**Kick-off: robotic lawn mower**

We will build a battery robotic lawn mower for a large garden-machinery brand, which sells it through dealers to owners of gardens up to 1,000 m². They want short grass without a weekly chore. The brand reopens the price every autumn, so bought parts should be common sizes with more than one source. Volume is 30,000 a year. The works cost must stay under €240, without the dock.

**What it must do**
- Pass its cutter over at least 300 m² of ground an hour, before overlap, and leave the clippings on the lawn.
- Cut at any height from 25 to 55 mm, in steps of 4 mm or less, set by hand.
- Mow for one hour on a charge. Battery 18.5 V, cutter drive 60 W.
- Climb, descend and turn on slopes of 35%.
- Notice a push of 50 N from any side, and notice being lifted at either end.
- Bring the cutter to rest within 2 s of lifting, a press on the stop control, or access to the controls.
- Let the owner change the cutting tool without tools.

**Limits**
- At most 670 mm long, 480 mm wide and 300 mm high, to pass between beds and under benches.
- At most 10 kg, carried with one hand.
- IP44. It stays outdoors from March to November in sun, rain and wet clippings, and visible parts must keep their colour.
- IEC 60335-2-107 applies.

**What it must fit**
- The brand's dock, entered nose first: 27 V, 2.2 A, two sprung contacts 78 mm apart, 170 mm above the ground.
- The brand's boundary wire, which carries a 5 kHz signal.

**Who makes it**
We have our own assembly hall, machine shop, moulding shop and toolroom. Regular suppliers cover sheet metal, castings, forgings, turned parts, springs, rubber, extrusions, wire and tube work, powder metal, coating, electronics assembly and motors.

## Design

Positions are in mm: x runs back from the rear axle, heights are above the ground.

**1. Loads from slope, lawn and obstacles**

- At the 10 kg limit, a 35% slope pulls back with 98 × 0.33 = 32 N. Rolling in grass adds about a tenth of the weight, 10 N. On two wheels of 112 radius that is 42 × 0.112 / 2 = 2.4 N·m each.
- 300 m² an hour with a 200 mm cut needs 0.42 m/s. At 40 rpm the wheels give 0.47 m/s, or 338 m² an hour. A 160 mm cut would need 0.52 m/s and raise the energy of a collision from 1.1 to 1.4 J.
- 60 W at 4,450 rpm is 0.13 N·m at the blade.

**2. Two driven wheels behind, two castors ahead**

Each rear wheel has its own 42 mm planetary gear motor, rated 4.5 N·m against the 2.4 needed. Speed difference steers. Four driven wheels would grip better, but two more motors at 0.72 kg take an estimated 8.9 kg to 10.3 kg, over the limit, and cost most where the price is tightest.

The motors lie on one axis inside the housing, 286 between their flange faces. The hood over the wheels comes to about 430 wide. The gearbox bearings carry the wheels, which saves a separate axle.

The battery sits in the nose. The estimated centre of mass is 82 ahead of the axle and 129 high, so the mower tips backward only at 82/129 = 64%.

**3. One rigid blade, lifted with its motor**

Two smaller cutters would need a second motor, seal and height drive. One 200 mm bar, driven directly, meets the area target at lower cost. It is C45, 2 thick, hardened and sharpened for both directions, so the motor can reverse to use the second pair of edges.

For the cutting height I could raise the whole chassis on its wheels, which means lifting 87 N. Lifting only the motor, blade and shield, about 1.3 kg, means 13 N. The motor hangs in a cup whose three arms rest on the ramps of an acetal sleeve. A direct knob would sit under the hood, ahead of its opening, so a 25-tooth pinion and an 83-tooth half gear carry the motion 135 back to a dial just ahead of the display.

The dial turns 14 steps of 24°, and 40 mm of travel gives 2.9 mm a step. The ramps rise at about 28°, too steep to hold by friction. The load turns the dial back with 13 × 0.040 / 5.86 = 0.09 N·m; the ball detent, at least 10 N at 21 radius in 45° notches, holds 0.21 N·m.

The blade motor takes 4.1 A × 18.5 V = 76 W to give 60 W, so 16 W becomes heat. A die-cast aluminium plate, screwed metal to metal to the motor, leads it into the blade's draught.

**4. A floating hood that feels knocks and lifting**

A fixed shell would need bumpers and switches on every side, plus separate lift switches, each with a way into the sealed housing. Instead the whole ASA hood stands on four rubber posts. It shifts 10 and lifts 8. Three magnets under it work Hall sensors through the closed plastic deck, so no opening is needed.

The posts together are estimated at 4 N/mm, so full shift takes 40 N. They store only 4 × 10² / 2 = 200 N·mm, or 0.2 J, of a 1.1 J collision. The rest goes into two pads on the tub's nose.

The mower is carried by the sill at the hood's tail, so lifting it works the sensors. The cover slopes away below and leaves about 20 for the fingers.

**5. Keeping water out of one room**

Motors, battery and boards share one housing: a PP-GF30 tub and an ASA cover with a foam seal squeezed from 4.5 to 3. Twelve screws hold it. The main moving exits are closed by:
- a lip seal on each wheel shaft
- a rubber bellows round the cutter
- the blade motor's own sealed bearings, with an O-ring between motor and cup
- O-rings on the dial shaft and stop key.

A membrane vent evens out the pressure.

ASA grows more than PP-GF30, by about 55 millionths per degree. Over the 334 mm from the fixed peg to the farthest screw and 40 °C that is 0.7 mm. The cover is located by two pegs and its screw holes are 6 for 4.2 screws, leaving 0.9 each way. The 0.2 to spare must also cover moulding tolerances over that length, so the far holes may have to grow once these are known.

**6. Stop, flap and power**

The red stop key stands on top and works a switch with two break contacts; one cuts the motor rail. A smoked polycarbonate flap covers dial, keys and display, and a magnet in it tells a Hall switch when it is opened. The blade's inertia is 0.138 × (0.2² + 0.044²) / 12 = 0.00048 kg·m². At 466 rad/s and the motor's peak 0.35 N·m it stops in about 0.6 s, without the rotor.

The pack is ten cells of 3.35 Ah in two rows, 6.7 Ah in all. Cheaper cells of 2.25 Ah would give 4.5 Ah and last only 44 min at the 6.1 A that blade and wheels draw at full cutter load. Two stainless plates 78 apart, spanning heights 152 to 186, meet the dock.

**7. Leads**

The blade motor's lead stands in a bow that gives slack for the height travel. The battery lead lies in forks on the tub floor. The three leads from the cover have loops, so it can be lifted and unplugged; clips hold two of them under the deck.

**Making, at 30,000 a year**

- *Injection moulding:* hood, strips, tub, cover, flap, wheels and most cutter parts. It asks for even walls of about 2 to 4 and draft. The hood needs one slide, for the charging port; the tub needs two, for the motor pads.
- *Moulded rubber and foam:* posts, bellows, keypad and housing seal.
- *Stamping:* blade and charging plates.
- *Rod bending:* castor stems, in 8 mm stainless.
- *Die casting:* motor plate. *Sintering:* blade carrier. *Heading:* lift pins. *Coiling:* the stop key's spring. *Electronics assembly:* five boards.
- *Cut from sheet:* badge, window and battery pad.
- *Bought:* motors, pack, display, switch, seals, bushes and standard screws.

**Assembly and service**

1. Press the castor bushes into the tub and screw in both drive units.
2. From above, fit bellows, guide drum, sleeve, cup and blade motor; from below, shield and motor plate. Add the pinion.
3. Fit battery, main board, charging contacts and posts.
4. Build up the cover with its boards, keypad and stop key. Lay the seal, plug in the cover's leads and screw it down; then push the charging leads onto their plates.
5. Add dial, flap, castors and wheels.
6. Fit the hood with four screws, then carrier, blade and hand nut.

For service, the hood comes off with four screws and the cover with twelve, once the dial and the charging leads are off.

**Check against the brief**

| Target | Verdict |
|---|---|
| 300 m²/h | To be tested: 338 in straight runs at 40 rpm, so turns may take at most 11% of the time. Where the cleats sink in, the wheels roll on a smaller radius: at worst 103, which gives 311 and leaves 3% for turns. If turns take longer, the gear motors need a faster ratio |
| Clippings left on the lawn | Met: the shield is open below and nothing collects them |
| 25 to 55 mm, steps up to 4 | Met: 20 to 60, steps of 2.9 |
| One hour a charge | To be tested: by its rated capacity a new pack lasts 6.7 Ah / 6.1 A = 66 min at constant full cutter load on the level. Charged to 4.16 V and drained at 3 A each, the cells give less than that, which may use up the 6 min to spare. Once the pack has lost a tenth of its capacity, it misses the hour at that load, with 59 min. It needs more capacity from the start, or the buyer must say whether the hour is meant for a new pack |
| 18.5 V, 60 W | Met by rating: 5 cells × 3.7 V = 18.5 V, and a 60 W blade motor. Its temperature at 60 W in the closed housing has to be measured |
| 35% slope | Torque and tipping margin suffice. Grip to be tested: braking nose-down needs a friction of about 0.7, hard on wet grass. The tyres therefore have cleats 9 deep, in TPE of 90 Shore A, to bite into the turf; soft ones of half that depth would mostly rest on it. To be proved on wet grass at 35%; they may scar the lawn in turns |
| 50 N push, lift | To be tested: 40 N estimated at full shift. The rear sensors must tell a lift from a knock |
| Cutter still in 2 s | To be tested: 0.6 s worked out, with the motor braking. How its bridge is fed once the stop key has cut the motor rail has to be worked out |
| Tool-free blade change | Met: hand nut |
| 670 × 480 × 300 | Met: about 601 × 430 × 271 |
| 10 kg, carried with one hand | Mass to be tested: 8.9 estimated. Grip missed for a hand in a thick glove: about 20 for the fingers |
| IP44, colour | To be tested; the PP strips and PC flap need UV-stabilised grades, not yet specified |
| IEC 60335-2-107 | Missed for a child's foot, the rest to be tested. The hood ends 55 to 60 above the ground; at the highest cut the shield's skirt stands 56 up, the worst case for a foot. A child's toes fit under both, so before release the tub must get a comb round the shield that reaches lower and keeps them from the blade at every height. Its depth has to be worked out with the standard's foot probe, and it may catch on bumps |
| Dock and wire | Contact positions met; signal pickup to be tested |
| More than one source | Met for screws, seals and washers; motors, pack, switch and display to be confirmed |
| €240 | Not costed: open until bought parts are quoted and made parts calculated. The cells of 3.35 Ah add to it. Served by one blade motor, two driven wheels, wheels carried on the gearboxes, and moulded parts that combine many functions |

Other weak spots: the hood meets its stops hard at full speed (the nose pads need rubber buffers, sized for the 0.9 J left), the finger room is tight for thick gloves, and the gearbox bearings need the supplier's confirmation for wheel shocks. A mower of 9 kg that slips from a glove can land on a foot, so before release the sill must sit farther behind the cover; how much has to be tried with gloved hands. The model doesn't have these changes needed before release: it has no comb round the shield and no buffers on the pads, and the sill still sits too close behind the cover.

design.py (build123d, millimetres) builds the pieces and their assembly, and ends with product, the parts list, where each made piece names the folder of its shop programs. Its other words: bodies: what moves as one, the first standing still; joins: how the copies of a body hold; joints: a tree, each at 0 in the pose drawn; flexible: thin and springy; stops: copies that meet at the end of a range; couples: gears, screws, belts and cables; followers: pushed along until they touch; rolls: how it runs on the floor; springs: their two ends; cables: drawn only; order: each copy with the way it comes from, and how far; show: about six seconds of the product at work; along: threaded on before the wire is fixed; slings: cloth or cord fast to two bodies; yearly: how many are made in a year; spec: the ratings, loads, sizes and flows of such a product; turn: leaves its place by turning; drives: what moves each axis; tools: tool points with their payload. Part 1 of 3:

FILE: design.py
"""The origin lies on the ground under the rear axle; the nose points to -x."""

import functools
import math

from build123d import *


WALL, TUB_WALL = 3, 3.5
DRAFT = 0.7  # degrees, on bosses, ribs and guides
PILOT, CLEAR, BOSS = 3.3, 4.6, 9  # for 4.2 thread-forming screws
SMALL_PILOT, SMALL_CLEAR, SMALL_BOSS = 2.3, 3.2, 6.5  # for 2.9 screws
GRIP = 0.1  # how much smaller a hole is than what is pressed into it
BOARD_T = 1.6
CROWN = 350  # radius of the hood's plain faces

# Hood: one row a rib, from the nose round the right side to the tail. A row crosses the character lines from the top down:
# opening, band, dome edge, dome foot, deck edge, scoop, flank, ledge root, ledge edge, hem. A fourth number is that corner's blend.
HOOD_ROWS = [
    ((-88, 0, 254), (-141, 0, 259), (-253, 0, 227), (-265, 0, 221), (-353, 0, 202, 16), ..., (-374, 0, 131), (-382, 0, 125), (-386, 0, 60)),
    ((-86, 5, 254), (-133, 12, 261), (-250, 37, 227), (-261, 39, 221), (-351, 52, 200, 16), ..., (-373, 51, 131), (-381, 52, 125), (-385, 54, 60)),
    ((-81, 12, 254), (-124, 25, 263), (-242, 68, 226), (-252, 71, 220), (-346, 94, 196, 14), ..., (-367, 98, 133), (-375, 100, 126), (-380, 104, 60)),
    ((-76, 17, 255), (-114, 36, 265), (-235, 84, 225), (-244, 88, 219), (-340, 116, 193, 9), (-344, 122, 178), (-347, 127, 164), (-353, 135, 135), (-359, 139, 128), (-365, 145, 60)),
    ((-70, 23, 256), (-105, 46, 266), (-229, 90, 226), (-238, 95, 219), (-328, 123, 198, 5), (-334, 134, 181), (-331, 154, 167), (-327, 164, 138), (-331, 170, 131), (-337, 177, 60)),
    ((-63, 28, 256), (-96, 56, 267), (-221, 94, 228), (-229, 100, 220), (-298, 124, 206), (-296, 137, 189), (-293, 174, 163), (-285, 182, 144), (-287, 189, 137), (-293, 196, 60)),
    ((-55, 33, 257), (-86, 66, 268), (-207, 100, 233), (-213, 106, 222), (-250, 128, 214), (-245, 142, 194), (-241, 184, 166), (-238, 192, 149), (-239, 199, 142), (-243, 207, 60)),
    ((-46, 38, 257), (-74, 75, 269), (-186, 107, 239), (-191, 112, 224), (-205, 133, 218), (-201, 146, 197), (-199, 186, 171), (-196, 195, 152), (-196, 202, 145), (-200, 211, 60)),
    ((-37, 43, 257), (-61, 83, 269), (-163, 113, 245), (-167, 118, 225), (-174, 136, 221), (-172, 148, 199), (-174, 186, 175), (-175, 195, 152), (-173, 203, 145), (-176, 212, 60)),
    ((-28, 49, 257), (-48, 91, 270), (-142, 118, 250), (-146, 123, 226), (-149, 138, 222), (-150, 148, 204), (-154, 184, 181), (-163, 194, 164), (-165, 202, 155), (-160, 213, 60)),
    ((-17, 54, 257), (-34, 98, 270), (-117, 123, 256), (-121, 129, 228), (-125, 141, 223), (-128, 150, 215), (-133, 175, 201), (-141, 188, 192), (-146, 199, 184), (-140, 213, 60)),
    ((-3, 59, 256), (-16, 106, 271), (-88, 128, 260), (-92, 134, 236), ..., (-113, 196, 211), (-108, 213, 60)),
    ((13, 64, 256), (4, 113, 271), (-51, 135, 264), (-54, 140, 249), ..., (-70, 194, 234), (-67, 213, 60)),
    ((32, 69, 255), (29, 120, 271), (-9, 142, 267), (-12, 146, 258), ..., (-22, 193, 247, 6), (-24, 212, 60)),
    ((56, 75, 253), (57, 125, 269), (35, 149, 266), (32, 153, 255), ..., (22, 193, 247, 6), (21, 211, 60)),
    ((82, 79, 250), (88, 128, 266), (78, 155, 261), (76, 160, 237), ..., (68, 194, 233, 6), (63, 209, 60)),
    ((106, 82, 246), (116, 130, 260), (114, 160, 254, 7), (115, 167, 206), ..., (110, 195, 201, 6), (102, 206, 60)),
    ((124, 82, 243), (137, 131, 255), (138, 161, 249, 8), (142, 172, 175), ..., (141, 194, 170, 6), (137, 202, 60)),
    ((135, 79, 241), (148, 129, 251), (154, 153, 247, 8), (162, 170, 156), ..., (165, 187, 150, 6), (167, 195, 60)),
    ((140, 74, 240), (155, 122, 247), (166, 137, 245, 7), (179, 152, 152), ..., (187, 161, 143), (192, 170, 60)),
    ((143, 58, 238), (160, 98, 243), (173, 106, 242), (190, 115, 151), ..., (200, 120, 140), (206, 126, 60)),
    ((146, 31, 237), (164, 53, 240), (178, 59, 240), (197, 62, 151), ..., (206, 63, 139), (210, 66, 60)),
    ((147, 0, 237), (165, 0, 240), (180, 0, 240), (199, 0, 151), ..., (208, 0, 139), (212, 0, 60)),
]
HOOD_BLENDS = (0, 2, 5, 3, 4, 4, 3, 2, 5, 0)
HOOD_CROWNS = (math.inf, CROWN, math.inf, 2 * CROWN, CROWN, CROWN, CROWN, CROWN, math.inf)
HOOD_WALL = 3.2
FRONT_SEAM = ((-400, 101), (-330, 113), (-240, 121), (-130, 120))  # x, z: where hood and front strip meet
ARCH = ((-130, 120), (-96, 190), (0, 232), (80, 204), (122, 148))
REAR_SEAM = ((122, 148), (225, 108))
OPENING = ((-106, 1), (-88, 25), (-58, 53), (-14, 79), (45, 97), (110, 105), (170, 107), (240, 107))  # control points, at the top
OPENING_Z, OPENING_DRAFT = 260, 4
LIP_FOOT = ((-130, 252), (157, 222))  # x, z: lower edge of the opening's lip
SILL, SILL_SLOPE, SILL_X, SILL_R = (199, 155), 1.15, 184, 700
PORT_Z, PORT_W, PORT_UP, PORT_DOWN, PORT_BEVEL = 167, 137, 19, 25, 9
BADGE_AT, BADGE_TILT, BADGE_L, BADGE_W, BADGE_T, BADGE_GAP = (-311, 0, 211.6), 12.8, 41, 82, 2, 0.8
POSTS = ((-304, 88), (151, 124))
POST_TOP, POST_WELL_D, POST_NECK, POST_WALL = 195, 15, 12, 2.4
LIFT_PIN_D, LIFT_HEAD, LIFT_SPIGOT, LIFT_SOCKET, KEY_WAY = 10, (17, 4), 7.5, (5, 3.5), 10  # a hexagon key holds each pin through a hole in the tub
MAGNET_X, LIFT_AT, MAGNET_Z, MAGNET_D, MAGNET_H, MAGNET_TUBE = -266, (62, 116), 184, 12, 4, 16  # a magnet in the nose and one in each rear shoulder
HOOD_MAGNETS = ((MAGNET_X, 0), LIFT_AT)
BUMP, LIFT, FENCE_SHIFT = 10, 8, 0.75
STRIP_PROUD, STRIP_T, STRIP_GAP = 1.5, 4, 0.3
FRONT_STRIP_END = ((-130, 120), (-128, 85), (-122, 55))
REAR_STRIP_END = ((122, 148), (128, 102), (124, 66))
REAR_STRIP_Z = 60
FRONT_EARS, REAR_EARS, EAR_IN = (0.9, 3.2, 5.4, 7.5), (17.8, 19.3, 21.2), 10  # by rib of the hood

# Drive wheels: z runs outward from a wheel's inner face
AXLE_Z, WHEEL_Y, WHEEL_W = 112, 164, 32
TREAD_R, RIM_R, RIM_FACE, SIDEWALL_R, TREAD_RIBS, SPOKES = 103, 99, 30, 88, 20, 12
CAP_R, CAP_SEAT_R, CAP_FLOOR_R, CAP_FLOOR_Z, CAP_WALL = 78, 75.8, 60, 23, 2.4
CAP_SKIRT_Z, CAP_TAB_W, CAP_BARB, CAP_CREST_Z = 26, 9, 0.8, 10
EMBLEM, EMBLEM_H = ((-24, 0, 30), (-66, 56, 6), (-50, 72, 6), (-2, 38, 60), (24, 0, 30)), 5
EMBLEM_TURNS = (45, -105)
HUB_Z, HUB_END, HEX = 11, -6, 10
GEAR_MOTOR_D, GEAR_MOTOR_L, GEARBOX_L, AXLE_D, GEAR_MOTOR_PCD, GEAR_MOTOR_PILOT = 42, 112, 46, 12, 36, 24
PAD_Y, FLANGE_T, FLANGE_SCREWS = 143, 4, (58, 30)
SEAL_D, SEAL_W, SEAL_Z, ORING_D, ORING_CORD = 22, 7, 5.5, 44, 2

# Tub and cover: plans are x, y and corner radius of the right half
FLOOR_Z, RIM_Z, POST_Z, JOINT_Z, DECK_Z = 83, 144, 147, 150, 178
BILGE_Z, POST_H = FLOOR_Z + TUB_WALL, POST_TOP - POST_Z
TUB_PLAN = ((-300, 66, 18), (-242, 69, 22), (-205, 132, 30), (104, 132, 26), (152, 80, 26), (160, 0, 400))
TUB_DRAFT, COVER_DRAFT, GROOVE_W, RIM_W = 1.5, 4, 5, 7.5
NOSE_WING = ((-356, 0, 300), (-350, 62, 24), (-326, 108, 22), (-286, 134, 16), (-200, 135, 4))
NOSE_STOP_AT, NOSE_STOP_D, SEAL_H, SEAL_MIDDLE = (-342, 64), 24, 4.5, (POST_Z + JOINT_Z) / 2
HOUSING_SCREWS = ((-311, 24), (-233, 106), (-170, 143), (-64, 143), (64, 143), (153, 95))
COVER_HOLE, COVER_PEG_AT, COVER_PEG_D = 6, (-82, 143), 5  # the cover grows and shrinks about two pegs, and floats on its screws
CASTOR_AT, TOWER_Z, TOWER_D = (-280, 116), 96, 17
POST_EAR_R, POST_FOOT_D = 21.5, 26
APRON_Y, APRON_Z = 84, 139  # the cover's tail slopes down under the sill and leaves 21 for the fingers
CONSOLE_PLAN = ((-184, 34, 28), (-146, 64, 60), (50, 96, 200), (120, 94, 24), (147, 66, 20), (153, 0, 350))
CONSOLE_Z, CONSOLE_BREAK, CONSOLE_SLOPE = 232, -38, 0.105  # level ahead of the break, falling behind it
PANEL_PLAN, PANEL_Z = ((51, 55, 8), (142, 56, 8)), 224
LCD_X, LCD_SIZE, WINDOW_SIZE, WINDOW_T = 84, (38, 58, 6), (44, 64), 1
KEYS_X, KEYS, KEY_PITCH, KEY_D, TACT_H = 119, 5, 16, 10, 5
DISPLAY_AT, DISPLAY_SIZE, DISPLAY_HOLES = (96, 0, 211.4), (78, 98), ((-35, 45), (35, 45), (35, 0))
KEYPAD_SQUEEZE, PLUNGER_PLAY = 0.9, 0.4  # the keys sink with their squeezed sleeves, and must still stand clear of the switches
KEYPAD_PEGS = ((28.5, 24),)  # holes in the display board that locate the keypad
SENSOR_AT, SENSOR_SIZE, SENSOR_HOLES = (MAGNET_X, 0, 166), (40, 108), ((0, 27),)
LIFT_SIZE, LIFT_HOLES = (60, 22), ((-25, 0), (25, 0))
CLIPS, CLIP_Z = ((-208, 76, 75), (-125, 112, 0), (-10, 112, 0)), 164  # x, y and heading of the leads under the deck
CLIP_D, CLIP_W, CLIP_T, CLIP_REACH = 7, 10, 1.2, 11.5
GLAND_AT, GLAND_D, VENT_AT, VENT_D, PANEL_SEAL = (-228, 30), 12, (-228, -30), 8, (1, 0.8)  # a flat sealing ring, free and squeezed
RAIN_DISH_AT, RAIN_DISH, RAIN_Z, RAIN_PITCH, RAIN_TAG_TURN = (45, -77), (22, 12, 5), 221, 9, -90  # under the open sky, between flap and hood
RAIN_AT = [(RAIN_DISH_AT[0] + side * RAIN_PITCH / 2, RAIN_DISH_AT[1]) for side in (-1, 1)]

# Stop key and flap
KEY_NOSE = ((-109, 0, 6), (-68, 33, 4))
KEY_HEAD = ((-83, 0, 8), (-64, 22, 7), (-38, 22.5, 7))
KEY_Z, KEY_NOSE_Z, KEY_NOTCH, KEY_TOP, KEY_TILT, KEY_WALL = 235, 243, (-67.5, 259), (-41, 269), 6, 2
STEM_X, STEM_D, STEM_Z, GUIDE_TOP, STOP_TRAVEL = -66, 10, 228, 260, 2.5
KEY_RING, KEY_GROOVE, KEY_SPACER = (8, 1.5), (8.15, 2.2), 5  # the spacer closes the groove
BUTTON_X, BUTTON_Z, BARREL_D, BUTTON_D, BUTTON_H, BUTTON_GAP, BUTTON_TRAVEL, SWITCH_DEPTH = -47, CONSOLE_Z + PANEL_SEAL[1], 16, 12, 5, 0.4, 2.5, 26
KEY_SPRING = {"wire": 1.2, "outer": 18.2, "active_coils": 5, "free_length": 45, "fitted_length": GUIDE_TOP + STOP_TRAVEL - CONSOLE_Z}
FLAP_FOOT = ((-100, 29, 14), (-46, 29, 20), (-22, 54, 60), (70, 78, 330), (174, 81, 16), (187, 0, 380))
FLAP_HEAD = ((-100, 26.5, 14), (-42, 26.5, 20), (-12, 39, 60), (70, 59, 330), (143, 60, 14), (151, 0, 330))
FLAP_LEVELS, FLAP_CREST, FLAP_R, FLAP_EDGE, FLAP_WALL, FLAP_NOTCH = (200, 275), (18, 265.5), 520, 5, 2.5, (-27, 23.2)
HINGE, HINGE_PIN, HINGE_Y, LUG_R, LUG_T, LUG_Y, FLAP_OPEN = (-52, 249), (4, 16), 17.6, 5, 4.2, (20.2, 31.5), 100
HEEL, FLAP_RIB_Y = (14, 5), 25.3  # the heel's reach ahead of the hinge and under it
CATCH_AT, CATCH_GAP, KEEPER = (97, 44), 0.3, (4.3, 12, 1)  # the flap's right magnet holds on a steel washer, its left one works a Hall switch
LABEL_PLAN, LABEL_DEPTH = ((-5, 30, 4), (35, 37, 4)), 0.4

# Cutting unit, drawn at the middle one of its 15 heights
CUTTER_X, CUT_Z, CUT_TRAVEL, CUT_STEPS = -125, 40, 40, 15
CUT_REACH = CUT_TRAVEL / 2 + 1  # to the hard stops, so that the dial reaches its last notches
BLADE_R, BLADE_W, BLADE_T, BLADE_CRANK, BLADE_BEND, BLADE_BEND_R, BLADE_FLAT, BLADE_EDGE, BLADE_BEVEL = 100, 44, 2, 11, 30, 4, 32, 62, 25
BLADE_Z = CUT_Z + BLADE_CRANK
PEG_R, PEG_D, CARRIER_D, CARRIER_HUB, SPINDLE_D, SPINDLE_SEAT, SHOULDER_Z = 10.5, 5, 38, 18, 8, (10, 8), 60  # the seat's diameter and flats
NUT_FLATS, NUT_H, NUT_TOP, NUT_WING, LOCK_R, LOCK_D, LOCK_HOLES = 13, 7, BLADE_Z - 0.2, 25, 17.5, 3, 16  # the hand nut's tabs click into a ring of holes in the blade
SHIELD_R, SHIELD_T, SHIELD_RIM_Z, GUARD_RIBS = 109, 3.5, CUT_Z - 4, 9
CUP_Z, CUP_TOP, CUP_R, ARM_R, ARM_Z, ARM_REACH, STARTS = FLOOR_Z - CUT_REACH, 170.5, 36.5, 3, 169, 46, 3
BLADE_MOTOR_D, BLADE_MOTOR_L, BLADE_MOTOR_PCD, BLADE_MOTOR_PILOT, BLADE_MOTOR_Z, CUP_RING = 57, 68, 38, 22, CUP_Z + 4, (50, 1.5)
PLATE_D, PLATE_T, PLATE_Z, PLATE_HUB, PLATE_ROOF = 110, 2.5, CUP_Z - SHIELD_T, (49, 45), 3  # the hub's diameter and flats
TUNNEL_R, TUNNEL_Z, DRUM_SEAT, DRUM_DECK, DRUM_SCREW_R = 56, 122.4, 124, 127.5, 67
DRUM_R, DRUM_FOOT, DRUM_TOP, SLEEVE_R, SLEEVE_TOP = 40.5, 92, 196, (40.9, 44.6), 197
BLADE_LEAD_D, HORN_TURN, HORN_Z, HORN_TOP = 6.5, -35, 205, 214
BELLOWS_R, BELLOWS_T, BELLOWS_FOLDS, BELLOWS_LIP, BELLOWS_BEAD, BELLOWS_BORE = (43.5, 53.5), 1, 4, 1.3, 0.7, 58
LIP_GAP = DRUM_SEAT - TUNNEL_Z
MODULE, PINION_TEETH, SLEEVE_TEETH, GEAR_Z, GEAR_W, BACKLASH = 2.5, 25, 83, 135, 8, 0.4
DIAL_X = CUTTER_X + MODULE * (PINION_TEETH + SLEEVE_TEETH) / 2
DIAL_STEP, DIAL_R, PLINTH_R, DIAL_FLOOR, DIAL_Z, DIAL_TOP, DIAL_FLUTES = 24, 29, 37, CONSOLE_Z, CONSOLE_Z + 1.3, 252, 20
DIAL_TURN = DIAL_STEP * (CUT_STEPS - 1)
SLEEVE_TURN = DIAL_TURN * PINION_TEETH / SLEEVE_TEETH
JOURNAL_D, JOURNAL_Z, STUB_D, STUB_FLAT, STUB_TOP, SPIGOT_D = 14, 222, 10, 3.8, 243, 12
DETENT_R, DETENT_Z, DETENT_D, DETENT_L, DETENT_BALL, DETENT_STROKE = 21, DIAL_FLOOR + 1, 6, 7, 5, 1.6

# Castors
CASTOR_R, CASTOR_W, TRAIL, CRANK_Y, ROD_D, ROD_BEND_R, THRUST_PIN = 36, 28, 28, 35, 8, 10, (3, 16)
BUSH_D, BUSH_SEAT, BUSH_L, BUSH_FLANGE, WASHER_T = 10.06, 10, 10, 1, 1.6  # the bush is made oversize for a seat of 10 H7
CAP_SEAT_Z, CAP_SEAT_Y = JOINT_Z + BUSH_FLANGE + 0.3, -CASTOR_W / 2 - BUSH_FLANGE - 0.3
ROD_PATH = ((0, 0, CAP_SEAT_Z + 4), (0, 0, 79), (5, CRANK_Y, 62), (TRAIL, CRANK_Y, CASTOR_R), (TRAIL, CAP_SEAT_Y - 4, CASTOR_R))
THRUST_Z = TOWER_Z - BUSH_FLANGE - WASHER_T
# Place and direction of the pins under the tower and behind the wheel; the first lies on the stem's neutral axis in a knock from ahead
STEM_PINS = (((0, 0, THRUST_Z - THRUST_PIN[0] / 2), (0, 1, 0)), ((TRAIL, WASHER_T + THRUST_PIN[0] / 2 - CAP_SEAT_Y, CASTOR_R), (1, 0, 0)))

# Battery, main board and charging contacts
BATTERY_X, BATTERY_SIZE, CELL_D, PAD_T = -255, (70, 95, 40), 18.4, 3  # in the nose, to keep the castors down on a slope
HOLDER_Z, HOLDER_W, HOLDER_SCREW_Y = BILGE_Z + BATTERY_SIZE[2] + 2, 40, 55
PAD_SIZE = (HOLDER_W - 4, BATTERY_SIZE[1] - 25)
BATTERY_LEAD_D, FORKS, FORK_Z = 7, ((-150, 100), (-85, 100)), 99
MAIN_AT, MAIN_SIZE, MAIN_HOLES = (94, 0, 98), (92, 150), ((-33, 52), (33, 52), (-38, 0), (38, 0))
MAIN_PLUGS = {"battery": (10, 67), "charge": (-36, 68), "right": (-40, 26), "left": (-40, -26), "blade": (0, -68), "sensors": (40, 26), "display": (40, -26)}
DISPLAY_PLUGS = {"main": (0, 0), "stop": (-30, 10), "rain": (-26, -28), "left": (-12, -38), "right": (-12, 38)}
SENSOR_PLUG, LIFT_PLUG = (13, 0), (15, -3.5)
CONTACT_X, CONTACT_Y, CONTACT_W, CONTACT_H, CONTACT_T, CONTACT_TOP, CONTACT_SCREW_X = -335.3, 39, 48, 34, 0.8, 186, -327
CONTACT_PLAN = ((-344, 13, 3), (-335, 13.5, 1), (-335, 66, 3), (-319, 66, 3))
CONTACT_FLANGE, CONTACT_CORNER, TAB_W, TAB_L, RECEPTACLE_L = 7, 3, 6.3, 9, 20  # the tab takes a 6.3 x 0.8 push-on receptacle


def tan(degrees):
    return math.tan(math.radians(degrees))


def polar(radius, degrees):
    return radius * math.cos(math.radians(degrees)), radius * math.sin(math.radians(degrees))


def both_sides(points, shift=0):
    return list(dict.fromkeys((x + shift, side * y) for x, y in points for side in (-1, 1)))


def corners(size, x=0):
    return list(dict.fromkeys((x + i * size[0] / 2, j * size[1] / 2) for i in (-1, 1) for j in (-1, 1)))


def bolt_circle(radius, x=0):
    return corners((radius * math.sqrt(2),) * 2, x)


def oblong(length, width, radius, x=0):
    return (x - length / 2, width / 2, radius), (x + length / 2, width / 2, radius)


def outline(plan, z=0, grow=0):
    """A plan's outline at height z, both halves, moved outward by grow."""
    ring = [*plan, *((x, -y, r) for x, y, r in reversed(plan) if y)]
    arcs = []
    for before, (x, y, radius), after in zip(ring[-1:] + ring[:-1], ring, ring[1:] + ring[:1]):
        m, n = Vector(before[1] - y, x - before[0]).normalized(), Vector(y - after[1], after[0] - x).normalized()
        side = 1 if m.cross(n).Z < 0 else -1
        radius = side * max(radius + side * grow, 0.4)
        centre = Vector(x, y, z) + (m + n) * (grow - radius) / (1 + m.dot(n))
        arcs.append([centre + way * radius for way in (m, (m + n).normalized(), n)])
    return Wire([edge for arc, following in zip(arcs, arcs[1:] + arcs[:1]) for edge in (Edge.make_three_point_arc(*arc), Edge.make_line(arc[2], following[0]))])


def block(plan, z0, z1, grow=0, draft=DRAFT):
    """A plan raised or sunk from z0 to z1, narrowing by its draft."""
    if not draft:
        return Solid.extrude(Face(outline(plan, z0, grow)), (0, 0, z1 - z0))
    return Solid.make_loft([outline(plan, z0, grow), outline(plan, z1, grow - abs(z1 - z0) * tan(draft))], ruled=True)


def peg(d, z0, z1, draft=0):
    """A round of diameter d at z0 that narrows by its draft toward z1."""
    plane = Plane((0, 0, z0), x_dir=(0.8, 0.6, 0), z_dir=(0, 0, z1 - z0))
    if not draft:
        return Solid.make_cylinder(d / 2, abs(z1 - z0), plane)
    return Solid.make_cone(d / 2, d / 2 - abs(z1 - z0) * tan(draft), abs(z1 - z0), plane)


def web(a, b, z0, z1, thickness=2.4, draft=DRAFT):
    """A rib from a to b that stands on z0."""
    a, b = Vector(a), Vector(b)
    along = (b - a).normalized()
    across = Vector(-along.Y, along.X)
    ends = [Wire.make_polygon([p + across * side * (thickness / 2 - lean) + along * way * lean + Vector(0, 0, z) for p, way, side in ((a, 1, 1), (b, -1, 1), (b, -1, -1), (a, 1, -1))])
            for z, lean in ((z0, 0), (z1, abs(z1 - z0) * tan(draft)))]
    return Solid.make_loft(ends, ruled=True)


def across(*runs, y0=-260, y1=260):
    """A side profile carried across the mower. Each run of x, z points is one curve; straight lines join the runs."""
    runs = [[Vector(x, y0, z) for x, z in run] for run in runs]
    edges = []
    for run, following in zip(runs, runs[1:] + runs[:1]):
        if len(run) > 1:
            edges.append(Edge.make_spline(run) if len(run) > 2 else Edge.make_line(*run))
        if (run[-1] - following[0]).length > 0.01:
            edges.append(Edge.make_line(run[-1], following[0]))
    return Solid.extrude(Face(Wire(edges)), (0, y1 - y0, 0))


def wedge(*points, y0=-260, y1=260):
    return across(*([p] for p in points), y0=y0, y1=y1)


def turned(*points):
    """A profile of radius, z points turned about z."""
    return Solid.revolve(Face(Wire.make_polygon([(0.8 * r, 0.6 * r, z) for r, z in points])), 360, Axis.Z)


def flatted(d, flat, z0, z1, draft=0):
    """A round with one flat, which faces +x."""
    return (peg(d, z0, z1, draft) - web((flat, 0), (d, 0), z0, z1, 2 * d, -draft)).solid()


def two_flats(d, flats, z0, z1, play=0, draft=0):
    """A round with two flats, which face +x and -x."""
    return (peg(d + play, z0, z1, draft) & web((0, -d), (0, d), z0, z1, flats + play, draft)).solid()


def hexagon(flats, z0, z1, draft=0):
    ring = lambda across, z: Wire.make_polygon([(*polar(across / math.sqrt(3), 60 * k), z) for k in range(6)])
    return Solid.make_loft([ring(flats, z0), ring(flats - 2 * abs(z1 - z0) * tan(draft), z1)], ruled=True)


def tube(bore, d, z0, z1, draft=DRAFT):
    """A ring that stands on z0 and thins toward z1."""
    return (peg(d, z0, z1, draft) - peg(bore, z0, z1, -draft)).solid()


def deep_pilot(z0, z1):
    """A screw's pilot that also cores out a tall boss."""
    return peg(PILOT + 0.1, z0, z1, DRAFT)


def sector(r0, r1, degrees, z0, z1):
    return Solid.extrude(Face(Wire.make_polygon([(*polar(r, a / 2), z0) for r, a in ((r0, -degrees), (r1, -degrees), (r1, degrees), (r0, degrees))])), (0, 0, z1 - z0))


def at(places, shape):
    return [shape.moved(place if isinstance(place, Location) else Location(place)) for place in places]


def softened(body, radius, end=-1):
    """A body with the edges of its top (or with end=0 its bottom) rounded."""
    return body.fillet(radius, body.faces().sort_by(Axis.Z)[end].edges())


def whole(half):
    """A right half and its mirror image as one solid."""
    faces = [face for face in half.faces() if face.center().Y > 0.01]
    return Solid(Shell(faces + [face.mirror(Plane.XZ) for face in faces]))


def toothed(teeth):
    """The outline of an involute spur gear with a tooth on +x."""
    pitch = MODULE * teeth / 2
    base, root, tip = pitch * math.cos(math.radians(20)), pitch - 1.25 * MODULE, pitch + MODULE
    involute = lambda r: math.degrees(math.tan(a := math.acos(min(base / r, 1))) - a)
    half = lambda r: math.degrees((math.pi * MODULE - BACKLASH) / 4 / pitch) + involute(pitch) - involute(r)
    edges = []
    for k in range(teeth):
        rise, fall, following = ([polar(r, (k + step) * 360 / teeth + side * half(r)) for r in (root, pitch, tip)] for step, side in ((0, -1), (0, 1), (1, -1)))
        edges += [Edge.make_three_point_arc(*rise), Edge.make_line(rise[2], fall[2]), Edge.make_three_point_arc(*fall[::-1]), Edge.make_line(fall[0], following[0])]
    return Face(Wire(edges))


# ---------------------------------------------------------------- hood


def filled(row):
    """A row's corners with their blends; those that ... stands for lie on one crowned face."""
    if ... in row:
        k, count = row.index(...), len(HOOD_BLENDS) - len(row) + 1
        a, way = Vector(row[k - 1][:3]), Vector(row[k + 1][:3]) - Vector(row[k - 1][:3])
        up = way.cross(Vector(0, 0, 1).cross(way)).normalized() * way.length ** 2 / (2 * CROWN)
        row = (*row[:k], *(tuple(a + way * t + up * t * (1 - t)) for t in (0.25 + 0.25 * i / (count - 1) for i in range(count))), *row[k + 1:])
    return [(*corner, blend)[:4] for corner, blend in zip(row, HOOD_BLENDS)]


@functools.cache
def hood_net():
    rows = [filled(row) for row in HOOD_ROWS]
    left = lambda row: [(x, -y, z, blend) for x, y, z, blend in row]
    return [left(rows[1]), *rows, left(rows[-2]), left(rows[-3])]


def rib(u, depth=0):
    """Control points of the skin's section at rib u, depth under the surface: crowned faces and the blends between them, in turn."""
    near, t = hood_net()[int(u):int(u) + 4], u % 1
    mix = lambda *weights: [[sum(w * row[i][c] for w, row in zip(weights, near)) / 6 for c in range(4)] for i in range(len(HOOD_BLENDS))]
    here = mix((1 - t) ** 3, 3 * t ** 3 - 6 * t * t + 4, -3 * t ** 3 + 3 * t * t + 3 * t + 1, t ** 3)
    along = [Vector(p[:3]).normalized() for p in mix(-(1 - t) ** 2, 3 * t * t - 4 * t, -3 * t * t + 2 * t + 1, t * t)]
    corner, faces, points = [Vector(p[:3]) for p in here], [], []
    for i, crown in enumerate(HOOD_CROWNS):
        out = (along[i] + along[i + 1]).normalized().cross(corner[i + 1] - corner[i])
        middle, ends = (corner[i] + corner[i + 1]) / 2 + out * out.length / (4 * crown), []
        for k, sign in ((i, 1), (i + 1, -1)):
            normal, blend = along[k].cross(middle - corner[k]) * sign, here[k][3]
            ends.append((corner[k] + (middle - corner[k]) * blend / math.hypot(normal.length, blend / 0.85), normal.normalized()))
        faces.append((ends[0], middle, ends[1]))
    mitre = lambda p, m, n: p - (m + n) * depth / (1 + m.dot(n))
    for i, ((a, m), middle, (b, n)) in enumerate(faces):
        points += [a - m * depth, mitre(middle, m, n), b - n * depth]
        if i + 1 < len(faces):
            points.append(mitre(corner[i + 1], n, faces[i + 1][0][1]))
    return points


def ribs(first=0, last=len(HOOD_ROWS) - 1):
    return [k / 3 for k in range(3 * first, 3 * last + 1)]


def on_skirt(u, z, depth=0):
    top, _, hem = rib(u, depth)[-3:]
    return hem + (top - hem) * (z - hem.Z) / (top.Z - hem.Z)


@functools.cache
def skin(depth):
    """The right half of the hood's body, depth under its surface."""
    sections, floor = [], 50 - depth
    for u in ribs():
        p = rib(u, depth)
        p[0], p[-1] = p[0] + (p[0] - p[1]).normalized() * depth, on_skirt(u, floor, depth)
        foot = Vector(p[0].X, p[0].Y, floor)
        sections.append(Wire([*(Edge.make_bezier(*p[i:i + 3]) for i in range(0, len(p) - 1, 2)), Edge.make_line(p[-1], foot), Edge.make_line(foot, p[0])]))
    return Solid.make_loft(sections)


def on_skin(start, way):
    """Where a ray from outside meets the hood."""
    return skin(0).find_intersection_points(Axis(start, way))[0][0]


def opening(grow):
    """The pointed arch of the opening, with its draft, open toward the tail."""
    ring = [Vector(x, -y) for x, y in reversed(OPENING)] + [Vector(p) for p in OPENING]
    ways = [(b - a).normalized() for a, b in zip(ring, ring[1:])]
    sections = []
    for z in (120 - grow, 290 + grow):
        out = grow + (z - OPENING_Z) * tan(OPENING_DRAFT)
        points = [p + Vector(-(a + b).Y, (a + b).X) * out / (1 + a.dot(b)) + Vector(0, 0, z) for p, a, b in zip(ring, ways[:1] + ways, ways + ways[-1:])]
        points = [Vector(p.X, math.copysign(max(p.Y * math.copysign(1, q.Y), 0.5), q.Y), z) for p, q in zip(points, ring)]
        curve = Edge.make_bspline(points, [0, 0, *range(len(points) - 1), *[len(points) - 2] * 2], 2)
        sections.append(Wire([curve, Edge.make_line(points[-1], points[0])]))
    return Solid.make_loft(sections, ruled=True)


def sill_z(x, depth=0):
    return SILL[1] + (SILL[0] - x) * SILL_SLOPE - depth * math.hypot(1, SILL_SLOPE)


def above_lip():
    """All that lies over the lower edge of the lip and the underside of the sill."""
    return wedge((LIP_FOOT[0][0], 300), *LIP_FOOT, (166, sill_z(166, HOOD_WALL)), (222, sill_z(222, HOOD_WALL)), (250, 125), (250, 300))


def well():
    """The opening, down to the sloping sill."""
    with BuildPart() as sill:
        add(wedge((165, sill_z(165)), (221, sill_z(221)), (260, 130), (260, 100), (165, 100)))
        with Locations((SILL_X - SILL_R, 0)):
            add(peg(2 * SILL_R, 170, 90, 1) + peg(2 * SILL_R, 170, 210, -1), mode=Mode.SUBTRACT)
    return opening(0) - sill.part


def below_hem(drop=0):
    """All that lies under the hood's lower edge and in its wheel arches."""
    return across(*([(x, z - drop) for x, z in run] for run in (FRONT_SEAM, ARCH, REAR_SEAM)), [(280, REAR_SEAM[1][1] - drop)], [(280, 20)], [(-460, 20)], [(-460, FRONT_SEAM[0][1] - drop)])


def seam_z(x):
    run = FRONT_SEAM if x < 0 else REAR_SEAM
    (x0, z0), (x1, z1) = next(pair for pair in zip(run, run[1:]) if x <= pair[1][0])
    return z0 + (z1 - z0) * (x - x0) / (x1 - x0)


def ear(u):
    """Where a strip's ear meets its boss in the hood; x points out at the skirt."""
    z = round(seam_z(on_skirt(u, 120).X + 6 * (u > 11)) - 2, 1)
    along = (on_skirt(u + 0.05, z) - on_skirt(u, z)).normalized()
    out = Vector(-along.Y, along.X)
    return Location(on_skirt(u, z) - out * (EAR_IN + 2), (0, 0, math.degrees(math.atan2(out.Y, out.X))))


def ear_boss(u):
    """A screw boss with its rib to the wall"""
    return (peg(BOSS - 0.6, 0, 75, -0.55) + web((0, 0), (EAR_IN + 0.5, 0), 5, 74, 1.6, -0.55)).moved(ear(u))


def ear_pilot(u):
    """Cored up to where the boss meets the wall."""
    place = ear(u)
    roof = min(point.Z for point, _ in skin(HOOD_WALL).find_intersection_points(Axis((place * Pos(0.8, 0, 0)).position, (0, 0, 1))) if point.Z > place.position.Z)
    return peg(PILOT + 0.1, -1, roof - place.position.Z + 0.5, 0.55).moved(place)


def port():
    """The lens-shaped charging port with its bevel, right half."""
    def lens(grow, depth=None, x=None):
        points = []
        for k in range(13):
            y, z = polar(1, 90 - 15 * k)
            y, z = y * (PORT_W / 2 + grow), PORT_Z + z * (0.7 + 0.3 * abs(z)) * ((PORT_UP if z > 0 else PORT_DOWN) + grow)
            points.append(Vector(x if depth is None else on_skin((-450, max(y, 0.5), z), (1, 0, 0)).X + depth, y, z))
        first, last = points[0] - Vector(0, 5, 0), points[-1] - Vector(0, 5, 0)
        return Wire([Edge.make_spline([first, *points[1:-1], last], [(0, 1, 0), (0, -1, 0)], parameters=list(range(13))), Edge.make_line(last, first)])
    return Solid.make_loft([lens(PORT_BEVEL + 3, x=-450), lens(PORT_BEVEL, -0.4), lens(0, 2.1), lens(-0.4, x=-345)], ruled=True)


BADGE_PLACE = Location(BADGE_AT, (0, -BADGE_TILT, 0)) * Location((0, 0, -1.5))


def hood_recesses():
    """Screw wells and the badge's pocket, right half."""
    pocket = Solid.extrude(Face(outline(oblong(BADGE_L, BADGE_W, 1), grow=BADGE_GAP)).moved(BADGE_PLACE), (0, 0, 12))
    return [pocket, *((peg(POST_WELL_D, POST_TOP + WALL, 270, -1.5) + peg(LIFT_SPIGOT + 0.3, POST_TOP - 0.5, POST_TOP + WALL + 1)).moved(Location(p)) for p in POSTS)]


def magnet_tubes():
    return at(HOOD_MAGNETS, peg(MAGNET_TUBE, MAGNET_Z, 280, -0.55))


@functools.cache
def hood_room():
    """The hollow under the hood, between its lip and bosses, right half."""
    with BuildPart() as room:
        add(skin(HOOD_WALL))
        add(opening(HOOD_WALL) & above_lip(), mode=Mode.SUBTRACT)
        with Locations(*POSTS):
            add(peg(POST_WELL_D + 2 * WALL, POST_TOP, 280, -1.5), mode=Mode.SUBTRACT)
        add(block(oblong(BADGE_L, BADGE_W, 1), -2.6, 6, WALL, -20).moved(BADGE_PLACE), mode=Mode.SUBTRACT)
        add(magnet_tubes(), mode=Mode.SUBTRACT)
    return room.part


def magnet_pocket(foot, roof):
    """A magnet's seat, and the core of the tube above it."""
    return peg(MAGNET_D + 0.1, foot - 1, foot + MAGNET_H) + peg(MAGNET_D - 0.6, foot, roof, 0.55)


def hood_half():
    ears = FRONT_EARS + REAR_EARS
    bosses = [ear_boss(u) for u in ears]
    half = skin(0) - (hood_room() - bosses) - (below_hem() - bosses - magnet_tubes()) - well() - port()
    pockets = [magnet_pocket(MAGNET_Z, on_skin((x, y + 1, 300), (0, 0, -1)).Z - HOOD_WALL - 1.5).moved(Location((x, y))) for x, y in HOOD_MAGNETS]
    return half - hood_recesses() - pockets - [ear_pilot(u) for u in ears]


def make_hood():
    with BuildPart() as hood:
        add(whole(hood_half()))
    return hood.part


@functools.cache
def band(outside=-STRIP_PROUD, inside=STRIP_T - STRIP_PROUD):
    """The right half of the skirt between two depths under the hood's surface."""
    return Solid.make_loft([Wire.make_polygon([on_skirt(u, z, depth) for z, depth in ((40, outside), (160, outside), (160, inside), (40, inside))]) for u in ribs()])


def front_strip_side():
    return across([(x, z - STRIP_GAP) for x, z in FRONT_SEAM], [(x, z - STRIP_GAP) for x, z in FRONT_STRIP_END], [(FRONT_SEAM[0][0], FRONT_STRIP_END[-1][1] - STRIP_GAP)])


def rear_strip_side():
    x, z = REAR_STRIP_END[-1]
    return across([(x, z - STRIP_GAP) for x, z in REAR_SEAM], [(REAR_SEAM[1][0], REAR_STRIP_Z)], [(x + 6, REAR_STRIP_Z), (x + 1.5, REAR_STRIP_Z + 1.7), (x, z - STRIP_GAP)], [(x, z - STRIP_GAP) for x, z in REAR_STRIP_END[::-1]])


def ear_prism(z0, z1):
    return block(((-5.5, 6.6, 5), (EAR_IN + 1.5, 7, 0.5)), z0, z1, draft=0)


def ear_gusset(y):
    """Braces the skirt under an ear against a knock"""
    ring = lambda x0, x1, half, z: Wire.make_polygon([(x0, y - half, z), (x1, y - half, z), (x1, y + half, z), (x0, y + half, z)])
    return Solid.make_loft([ring(0, EAR_IN + 1.2, 1, -WALL), ring(EAR_IN + 1.8, EAR_IN + 2.6, 0.75, -24)], ruled=True)


def strip(side, ears):
    with BuildPart() as part:
        add(band())
        with Locations(*map(ear, ears)):
            add(ear_prism(0, 8) - web((-8, 0), (EAR_IN - 1.4, 0), 0, 8, 20, -3))
        add(side, mode=Mode.INTERSECT)
        with Locations(*map(ear, ears)):
            add([ear_prism(-WALL, 0), ear_gusset(-5.4), ear_gusset(5.4)])
            add(peg(CLEAR, -WALL, 0), mode=Mode.SUBTRACT)
        mirror(about=Plane.XZ)
    return part.part


def make_front_strip():
    return strip(front_strip_side(), FRONT_EARS)


def make_rear_strip():
    return strip(rear_strip_side(), REAR_EARS)


def make_badge():
    with BuildPart() as badge:
        with BuildSketch():
            RectangleRounded(BADGE_L, BADGE_W, 1)
        extrude(amount=BADGE_T)
    return badge.part


def make_hood_post():
    """A tube of soft rubber, 45 Shore A, that shears when the hood is bumped: the four give about 4 N a mm"""
    foot, bore, neck = POST_FOOT_D / 2 - 0.1, LIFT_PIN_D / 2 + 0.1, POST_H - POST_NECK
    inside, shelf, lip = foot - POST_WALL, neck - LIFT - LIFT_HEAD[1] - 0.5, LIFT_HEAD[0] / 2 - 0.9
    ledge = ((inside - 0.4, shelf), (lip, shelf), (lip, shelf - 1), (inside - 0.35, shelf - 3))  # keeps the lift pin within its screw's reach while the hood is off
    with BuildPart() as post:
        with BuildSketch(Plane.XZ):
            Polygon((inside, 0), (foot + 6, 0), (foot + 6, 3.5), (foot, 3.5), (foot - 0.6, neck + 3), (10, neck + 5), (9.9, POST_H), (bore, POST_H),
                    (bore, neck), (inside - 0.6, neck), *ledge, align=None)
        revolve(axis=Axis.Z)
    return post.part


def make_lift_pin():
    """Slides in the post's neck until its head stops the hood. Its spigot passes through the hood, so that the screw tightens on steel"""
    end, (flats, depth) = -POST_NECK - LIFT - LIFT_HEAD[1], LIFT_SOCKET
    with BuildPart() as pin:
        add([peg(LIFT_SPIGOT, 0, WALL), peg(LIFT_PIN_D, 0, -POST_NECK - LIFT), peg(LIFT_HEAD[0], -POST_NECK - LIFT, end)])
        chamfer(pin.edges().filter_by(GeomType.CIRCLE).sort_by(Axis.Z)[-1], 0.3)
        add(hexagon(flats, end, end + depth), mode=Mode.SUBTRACT)
        add(turned((0, WALL), (2.5, WALL), (2.5, WALL - 12), (2.1, WALL - 12), (2.1, WALL - 15), (0, WALL - 15 - 2.1 / tan(59))), mode=Mode.SUBTRACT)  # M5
    return pin.part


# ---------------------------------------------------------------- chassis


def axle(side, y):
    """A place on the rear axle whose z points outward; side is -1 for the left."""
    return Location(Plane((0, side * y, AXLE_Z), x_dir=(1, 0, 0), z_dir=(0, side, 0)))


def at_wall(point):
    """The point just inside the tub's wall that lies nearest to a boss outside it."""
    return tuple(outline(TUB_PLAN, grow=-1.5).closest_points(Vertex(*point, 0))[0])[:2]


def ear_plate(point, d, z0, z1, neck=0.85):
    """A round tab with its neck to the wall."""
    return [peg(d, z0, z1, DRAFT).moved(Location(point)), web(point, at_wall(point), z0, z1, neck * d)]


def tub_room(depth=TUB_WALL):
    return softened(block(TUB_PLAN, JOINT_Z + 1, FLOOR_Z + depth, 0.2 - depth, TUB_DRAFT), 7 - depth, 0)


def motor_pad():
    """Ring and screw bosses for a motor flange; z points out of the tub."""
    with BuildPart() as pad:
        add(peg(GEAR_MOTOR_D + 8.6, 0, -14, -DRAFT))
        for corner in corners(FLANGE_SCREWS):
            add([peg(BOSS, 0, -14, -DRAFT).moved(Location(corner)), web(corner, (0, 0), 0, -14, draft=-DRAFT)])
    return pad.part


def motor_holes():
    return [peg(GEAR_MOTOR_D + 1, 1, -19, DRAFT), *at(corners(FLANGE_SCREWS), peg(PILOT, 1, -10.5))]


def lead_fork():
    """Grips the battery lead."""
    return web((0, -9), (0, 9), FLOOR_Z + 1, FORK_Z + 7) - web((-3, 0), (3, 0), FORK_Z - BATTERY_LEAD_D / 2, FORK_Z + 8, BATTERY_LEAD_D - 0.3, -DRAFT)


def tub_fittings():
    """What stands on the floor inside: tunnel, bosses, battery cradle and ribs."""
    foot, (long, wide, _) = FLOOR_Z + 1, BATTERY_SIZE
    fittings = [peg(2 * (TUNNEL_R + WALL) + 1, foot, TUNNEL_Z, DRAFT).moved(Location((CUTTER_X, 0)))]
    for boss in bolt_circle(DRUM_SCREW_R, CUTTER_X):
        fittings += [peg(BOSS - 0.4, foot, DRUM_SEAT, DRAFT).moved(Location(boss)), web(boss, (CUTTER_X, 0), foot, TUNNEL_Z - 4)]
    front, back, beside = BATTERY_X - long / 2 - 0.4, BATTERY_X + long / 2 + 1.7, wide / 2 + 1.7
    fittings.append(web((back, -beside - 1), (back, beside + 1), foot, BILGE_Z + 12))
    for side in (-1, 1):
        boss = (BATTERY_X, side * HOLDER_SCREW_Y)
        fittings += [(peg(BOSS + 3, foot, HOLDER_Z - 12, 1) + peg(BOSS, HOLDER_Z - 12, HOLDER_Z, DRAFT)).moved(Location(boss)), web(boss, (BATTERY_X, side * 70), foot, HOLDER_Z - 4)]
        fittings += [web((x0, side * y), (x1, side * y), foot, BILGE_Z + high) for x0, x1, y, high in ((-302, BATTERY_X - 9, beside, 12), (BATTERY_X + 9, back, beside, 12), (-302, front, 22, 12), (back, -170, 22, 8))]
    fittings += at(both_sides(MAIN_HOLES, MAIN_AT[0]), peg(SMALL_BOSS, foot, MAIN_AT[2], DRAFT)) + at(FORKS, lead_fork())
    fittings += [web((x, -134), (x, 134), foot, BILGE_Z + high) for x, high in ((-40, 8), (40, 8), (MAIN_AT[0], 6))]
    return fittings

def make_tub():
    """The sealed lower housing with its castor towers. It has no grip: the mower is carried by the sill of its hood, which the lift sensors see"""
    screws, towers = both_sides(HOUSING_SCREWS), both_sides([CASTOR_AT])
    with BuildPart() as tub:
        add(softened(block(TUB_PLAN, RIM_Z, FLOOR_Z, draft=TUB_DRAFT), 7, 0))
        add(block(TUB_PLAN, RIM_Z, JOINT_Z, RIM_W))
        add(block(NOSE_WING, RIM_Z, POST_Z))
        add(at(both_sides([NOSE_STOP_AT]), peg(NOSE_STOP_D, RIM_Z, POST_Z, DRAFT)))  # the hood lands on these in a collision
        add(block(NOSE_WING, RIM_Z, RIM_Z - 9) - block(NOSE_WING, RIM_Z, RIM_Z - 9, -WALL, -DRAFT))
        for post in both_sides(POSTS[1:]):
            add(ear_plate(post, 2 * POST_EAR_R, RIM_Z, POST_Z, 0.8))
            add(web(post, at_wall(post), RIM_Z, RIM_Z - 16, WALL) - peg(KEY_WAY + 3, RIM_Z, RIM_Z - 17, -DRAFT).moved(Location(post)))
        for place in both_sides([COVER_PEG_AT]):
            add([*at([place], peg(BOSS, RIM_Z, JOINT_Z, DRAFT) + softened(peg(COVER_PEG_D, JOINT_Z, JOINT_Z + 5, DRAFT), 1.5)), web(place, at_wall(place), RIM_Z, RIM_Z - 7, WALL)])
        for screw in screws:
            add(at([screw], peg(BOSS, RIM_Z, JOINT_Z, DRAFT)) + at([screw], peg(BOSS, RIM_Z, JOINT_Z - 14, DRAFT)))
            add(web(screw, at_wall(screw), RIM_Z, JOINT_Z - 13, WALL))
        for x, y in towers:
            add(at([(x, y)], peg(TOWER_D, RIM_Z, JOINT_Z, DRAFT)) + at([(x, y)], peg(TOWER_D, RIM_Z, TOWER_Z, DRAFT)))
            for foot in ((-272, 0.45 * y), (-217, 0.88 * y)):
                add(web((x, y), foot, RIM_Z, TOWER_Z + 6, 3.6))
        for side in (-1, 1):
            add(motor_pad().moved(axle(side, PAD_Y)))
        add(tub_room() - tub_fittings(), mode=Mode.SUBTRACT)
        add(block(TUB_PLAN, POST_Z, JOINT_Z, GROOVE_W, 0) - block(TUB_PLAN, POST_Z, JOINT_Z, 0, 0), mode=Mode.SUBTRACT)
        with Locations((CUTTER_X, 0)):
            add(peg(2 * TUNNEL_R + 1, FLOOR_Z - 1, TUNNEL_Z + 1, DRAFT), mode=Mode.SUBTRACT)
        with Locations(axle(-1, PAD_Y), axle(1, PAD_Y)):
            add(motor_holes(), mode=Mode.SUBTRACT)
        with Locations(*towers):
            add(peg(ROD_D + 1.4, JOINT_Z, TOWER_Z, DRAFT), mode=Mode.SUBTRACT)
            for mouth, way in ((JOINT_Z, -1), (TOWER_Z, 1)):
                add(peg(BUSH_SEAT, mouth, mouth + way * BUSH_L) + peg(BUSH_SEAT + 0.6, mouth, mouth + way * 4, 5), mode=Mode.SUBTRACT)
        add(at(screws, peg(PILOT, JOINT_Z, JOINT_Z - 11.5)), mode=Mode.SUBTRACT)
        add(at(bolt_circle(DRUM_SCREW_R, CUTTER_X), deep_pilot(DRUM_SEAT, BILGE_Z - 0.5)), mode=Mode.SUBTRACT)
        with Locations(*both_sides([(BATTERY_X, HOLDER_SCREW_Y)])):  # these tall bosses are cored from below
            add([peg(PILOT, HOLDER_Z, HOLDER_Z - 11.5), peg(BOSS - 2, FLOOR_Z, HOLDER_Z - 14, 1)], mode=Mode.SUBTRACT)
        add(at(both_sides(MAIN_HOLES, MAIN_AT[0]), peg(SMALL_PILOT, MAIN_AT[2], BILGE_Z)), mode=Mode.SUBTRACT)
        add(at(both_sides(POSTS), peg(KEY_WAY, RIM_Z, POST_Z)), mode=Mode.SUBTRACT)
        add(at(both_sides([(CONTACT_SCREW_X, CONTACT_Y)]), peg(CLEAR, RIM_Z, POST_Z)), mode=Mode.SUBTRACT)
    return tub.part


def make_housing_seal():
    """Closed-cell foam, drawn free: groove and cover squeeze it by a third"""
    with BuildPart() as seal:
        for z in (SEAL_MIDDLE - SEAL_H / 2, SEAL_MIDDLE + SEAL_H / 2):
            add(block(TUB_PLAN, SEAL_MIDDLE, z, GROOVE_W - 0.3, 4) - block(TUB_PLAN, SEAL_MIDDLE, z, 0.3, -4))
    return seal.part


def console_z(x):
    return CONSOLE_Z - max(x - CONSOLE_BREAK, 0) * CONSOLE_SLOPE


def above_console(rise=0):
    return wedge((-260, 300), *((x, console_z(x) + rise) for x in (-260, CONSOLE_BREAK, 260)), (260, 300))


def cover_body(depth=0):
    """Deck, console and the plinths of keypad and dial, depth under their surface."""
    lean = tan(COVER_DRAFT)
    deck = softened(block(TUB_PLAN, JOINT_Z - depth, DECK_Z - depth, depth * (lean - 1), COVER_DRAFT), 6 - depth)
    console = block(CONSOLE_PLAN, DECK_Z - 10, CONSOLE_Z + 5, 10 * lean - depth, COVER_DRAFT) - above_console(-depth)
    console = console.fillet(5 - depth, [edge for edge in console.edges() if min(v.Z for v in edge.vertices()) > 200 and abs(edge.center().Y) + abs(edge.center().X - CONSOLE_BREAK) > 1])
    plinth = block(PANEL_PLAN, PANEL_Z - 20, PANEL_Z - depth, 0.5 - depth, 1.5)
    return deck + console + plinth + peg(2 * (PLINTH_R - depth) + 1, PANEL_Z - 10, DIAL_FLOOR - depth, 1.5).moved(Location((DIAL_X, 0)))


def apron_ends():
    return block(oblong(160, 2 * APRON_Y, 6, 200), JOINT_Z + WALL, APRON_Z, draft=20)


def apron_slope(top, grow):
    """Falls at 45 degrees from a line round the tub's rim."""
    return block(TUB_PLAN, APRON_Z, top, RIM_W + grow + top - APRON_Z, 45)


def apron():
    top = JOINT_Z + WALL
    return (apron_slope(top, 2) & apron_ends() & block(TUB_PLAN, APRON_Z, top, RIM_W + 14.5, 3)) - apron_slope(JOINT_Z, 0.8)


def key_places():
    return [(KEYS_X, KEY_PITCH * (k - KEYS // 2)) for k in range(KEYS)]


def lift_places(holes=((0, 0),)):
    """Places on the two lift boards, whose sockets face inboard."""
    return [Location((LIFT_AT[0], side * LIFT_AT[1]), (0, 0, 90 - 90 * side)) * Location(hole) for side in (-1, 1) for hole in holes]


def clip_places(reach=0):
    """The lead clips hang under the deck, their screws inboard."""
    return [Location((x, y), (0, 0, heading - 90)) * Location((reach, 0)) for x, y, heading in CLIPS]


def rain_dish(z0, grow=0, draft=-3):
    return block(oblong(*RAIN_DISH), z0, console_z(RAIN_DISH_AT[0]) + 4, grow, draft).moved(Location(RAIN_DISH_AT))


def cover_fittings():
    """What hangs from the cover's ceiling: bosses, tubes and the ring that keeps the height sleeve down."""
    top, hang = CONSOLE_Z, -DRAFT
    keeper = tube(2 * SLEEVE_R[0] + 1, 2 * SLEEVE_R[1], top, SLEEVE_TOP + 0.5) - web(polar(30, HORN_TURN), polar(60, HORN_TURN), SLEEVE_TOP, HORN_TOP, 16)
    return [
        keeper.moved(Location((CUTTER_X, 0))),
        *at([(DIAL_X, 0)], peg(JOURNAL_D + 7, JOURNAL_Z + 0.3, DIAL_FLOOR, hang)),
        *at([(DIAL_X - DETENT_R, 0)], peg(DETENT_D + 5, DETENT_Z - DETENT_L - 2.5, DIAL_FLOOR, hang)),
        *at([(STEM_X, 0)], peg(STEM_D + 6.5, STEM_Z, top, hang)),
        *at(both_sides(DISPLAY_HOLES, DISPLAY_AT[0]), peg(SMALL_BOSS, DISPLAY_AT[2] + BOARD_T, PANEL_Z, hang)),
        *at(both_sides(SENSOR_HOLES, SENSOR_AT[0]), peg(SMALL_BOSS, SENSOR_AT[2] + BOARD_T, DECK_Z, hang)),
        *at(lift_places(LIFT_HOLES), peg(SMALL_BOSS, SENSOR_AT[2] + BOARD_T, DECK_Z, hang)),
        *at(clip_places(CLIP_REACH), peg(BOSS - 1, CLIP_Z, DECK_Z, hang)),
        rain_dish(RAIN_Z - WALL, 2.4, hang),
    ]


def hinge_place(side, y):
    return Location(Plane((HINGE[0], side * y, HINGE[1]), x_dir=(1, 0, 0), z_dir=(0, side, 0)))


def hinge_fork(side):
    """Two lugs for a flap's arm, and the wall between them on which its heel lands."""
    (x, z), middle = HINGE, side * sum(LUG_Y) / 2
    profile = across([(x - LUG_R - 2, CONSOLE_Z - 1)], [(x + dx, z + dz) for dx, dz in (polar(LUG_R, a) for a in (173, 132, 90, 48, 7))], [(x + LUG_R + 2, CONSOLE_Z - 1)])
    lugs = [profile & web((x - 12, side * y), (x + 12, side * y), CONSOLE_Z - 1, z + 10, LUG_T) for y in LUG_Y]
    return [*lugs, web((x + HEEL[1], middle), (x + HEEL[1] + 4, middle), CONSOLE_Z - 1, z - HEEL[0] + 4, LUG_Y[1] - LUG_Y[0])]


def key_ribs(play=0):
    """Two ribs on the key's stem that keep it from turning; with play, their slots in the guide."""
    return web((0, -7.2 - 4 * play), (0, 7.2 + 4 * play), GUIDE_TOP + STOP_TRAVEL + 3, GUIDE_TOP - 5 - 15 * play, 2.4 + 2 * play)


def make_cover():
    """The pale lid of the housing; the flap shuts on its console."""
    flange_top, fence_d = JOINT_Z + WALL, MAGNET_TUBE + 2 * (BUMP + FENCE_SHIFT)
    with BuildPart() as cover:
        add(cover_body())
        add(block(TUB_PLAN, JOINT_Z, flange_top, RIM_W))
        add(apron())
        for place in both_sides([*HOUSING_SCREWS, COVER_PEG_AT]):
            add(ear_plate(place, BOSS + 3, JOINT_Z, flange_top))
        for post in both_sides(POSTS):
            add(ear_plate(post, 2 * POST_EAR_R, JOINT_Z, flange_top))
        add(cover_body(WALL) - cover_fittings(), mode=Mode.SUBTRACT)
        with Locations((MAGNET_X + FENCE_SHIFT, 0)):  # the fence that ends the hood's travel forward and sideways, slit to drain
            add(tube(fence_d, fence_d + 2 * WALL, DECK_Z - 1, MAGNET_Z + LIFT + 4) - web((0, 0), (fence_d, 0), MAGNET_Z + LIFT + 5, DECK_Z - 1, 4))
        with Locations((DIAL_X, 0)):
            add(sector(-DIAL_R - 1, 1 - PLINTH_R, (360 - DIAL_TURN) / 2, DIAL_FLOOR, DIAL_Z + 3) - web((0, 0), (-DIAL_R - 4, 0), DIAL_FLOOR, DIAL_Z + 3, 2))  # the dial's stop and pointer
            add(peg(JOURNAL_D + 7, DIAL_FLOOR, DIAL_Z - 0.3))  # a collar lifts the O-ring's groove out of the wet; the dial's hub closes it
            add(peg(JOURNAL_D + 0.5, JOURNAL_Z, DIAL_Z, DRAFT) + peg(JOURNAL_D + 2.35, DIAL_Z - 2.2, DIAL_Z), mode=Mode.SUBTRACT)
        with Locations((DIAL_X - DETENT_R, 0)):
            add(peg(DETENT_D - GRIP, DIAL_FLOOR, DETENT_Z - DETENT_L - 0.5), mode=Mode.SUBTRACT)
        with Locations((STEM_X, 0)):
            add(peg(STEM_D + 5.3, CONSOLE_Z, GUIDE_TOP, 0.55))
            add([peg(STEM_D + 0.4, STEM_Z, GUIDE_TOP, -0.55), key_ribs(0.2)], mode=Mode.SUBTRACT)
        for side in (-1, 1):
            add(hinge_fork(side))
            add(peg(HINGE_PIN[0] - GRIP, 0, HINGE_PIN[1] + 1).moved(hinge_place(side, HINGE_Y)), mode=Mode.SUBTRACT)
        add(block(oblong(*WINDOW_SIZE, 3, LCD_X), PANEL_Z - WINDOW_T, PANEL_Z, 0.2, 0), mode=Mode.SUBTRACT)
        add(block(oblong(*LCD_SIZE[:2], 3, LCD_X), PANEL_Z - WALL, PANEL_Z, -2, 0), mode=Mode.SUBTRACT)
        add(rain_dish(RAIN_Z), mode=Mode.SUBTRACT)
        add(block(oblong(COVER_PEG_D + 0.2, COVER_PEG_D + 2, COVER_PEG_D / 2), JOINT_Z, flange_top, draft=0).moved(Location(COVER_PEG_AT)), mode=Mode.SUBTRACT)
        for places, d, z0, z1 in (
            (key_places(), KEY_D + 0.3, PANEL_Z - WALL, PANEL_Z),
            (both_sides(HOUSING_SCREWS), COVER_HOLE, JOINT_Z, flange_top),
            (both_sides([COVER_PEG_AT])[:1], COVER_PEG_D + 0.2, JOINT_Z, flange_top),
            ([CATCH_AT], KEEPER[1] + 0.2, PANEL_Z - KEEPER[2], PANEL_Z),
            (clip_places(CLIP_REACH), PILOT, CLIP_Z, DECK_Z - WALL + 0.5),
            (both_sides(POSTS), POST_FOOT_D, JOINT_Z, flange_top),
            (both_sides(DISPLAY_HOLES, DISPLAY_AT[0]), SMALL_PILOT, DISPLAY_AT[2], PANEL_Z - 2),
            (both_sides(SENSOR_HOLES, SENSOR_AT[0]) + lift_places(LIFT_HOLES), SMALL_PILOT, SENSOR_AT[2], DECK_Z - 1.8),
            ([(BUTTON_X, 0)], BARREL_D + 0.2, CONSOLE_Z - WALL, CONSOLE_Z),
            (RAIN_AT, 3.2, RAIN_Z - WALL, RAIN_Z),
            ([GLAND_AT], GLAND_D + 0.2, DECK_Z - WALL, DECK_Z),
            ([VENT_AT], VENT_D, DECK_Z - WALL, DECK_Z),
        ):
            add(at(places, peg(d, z0, z1)), mode=Mode.SUBTRACT)
    return cover.part


def make_window():
    with BuildPart() as window:
        with BuildSketch():
            RectangleRounded(*WINDOW_SIZE, 3)
        extrude(amount=WINDOW_T)
    return window.part
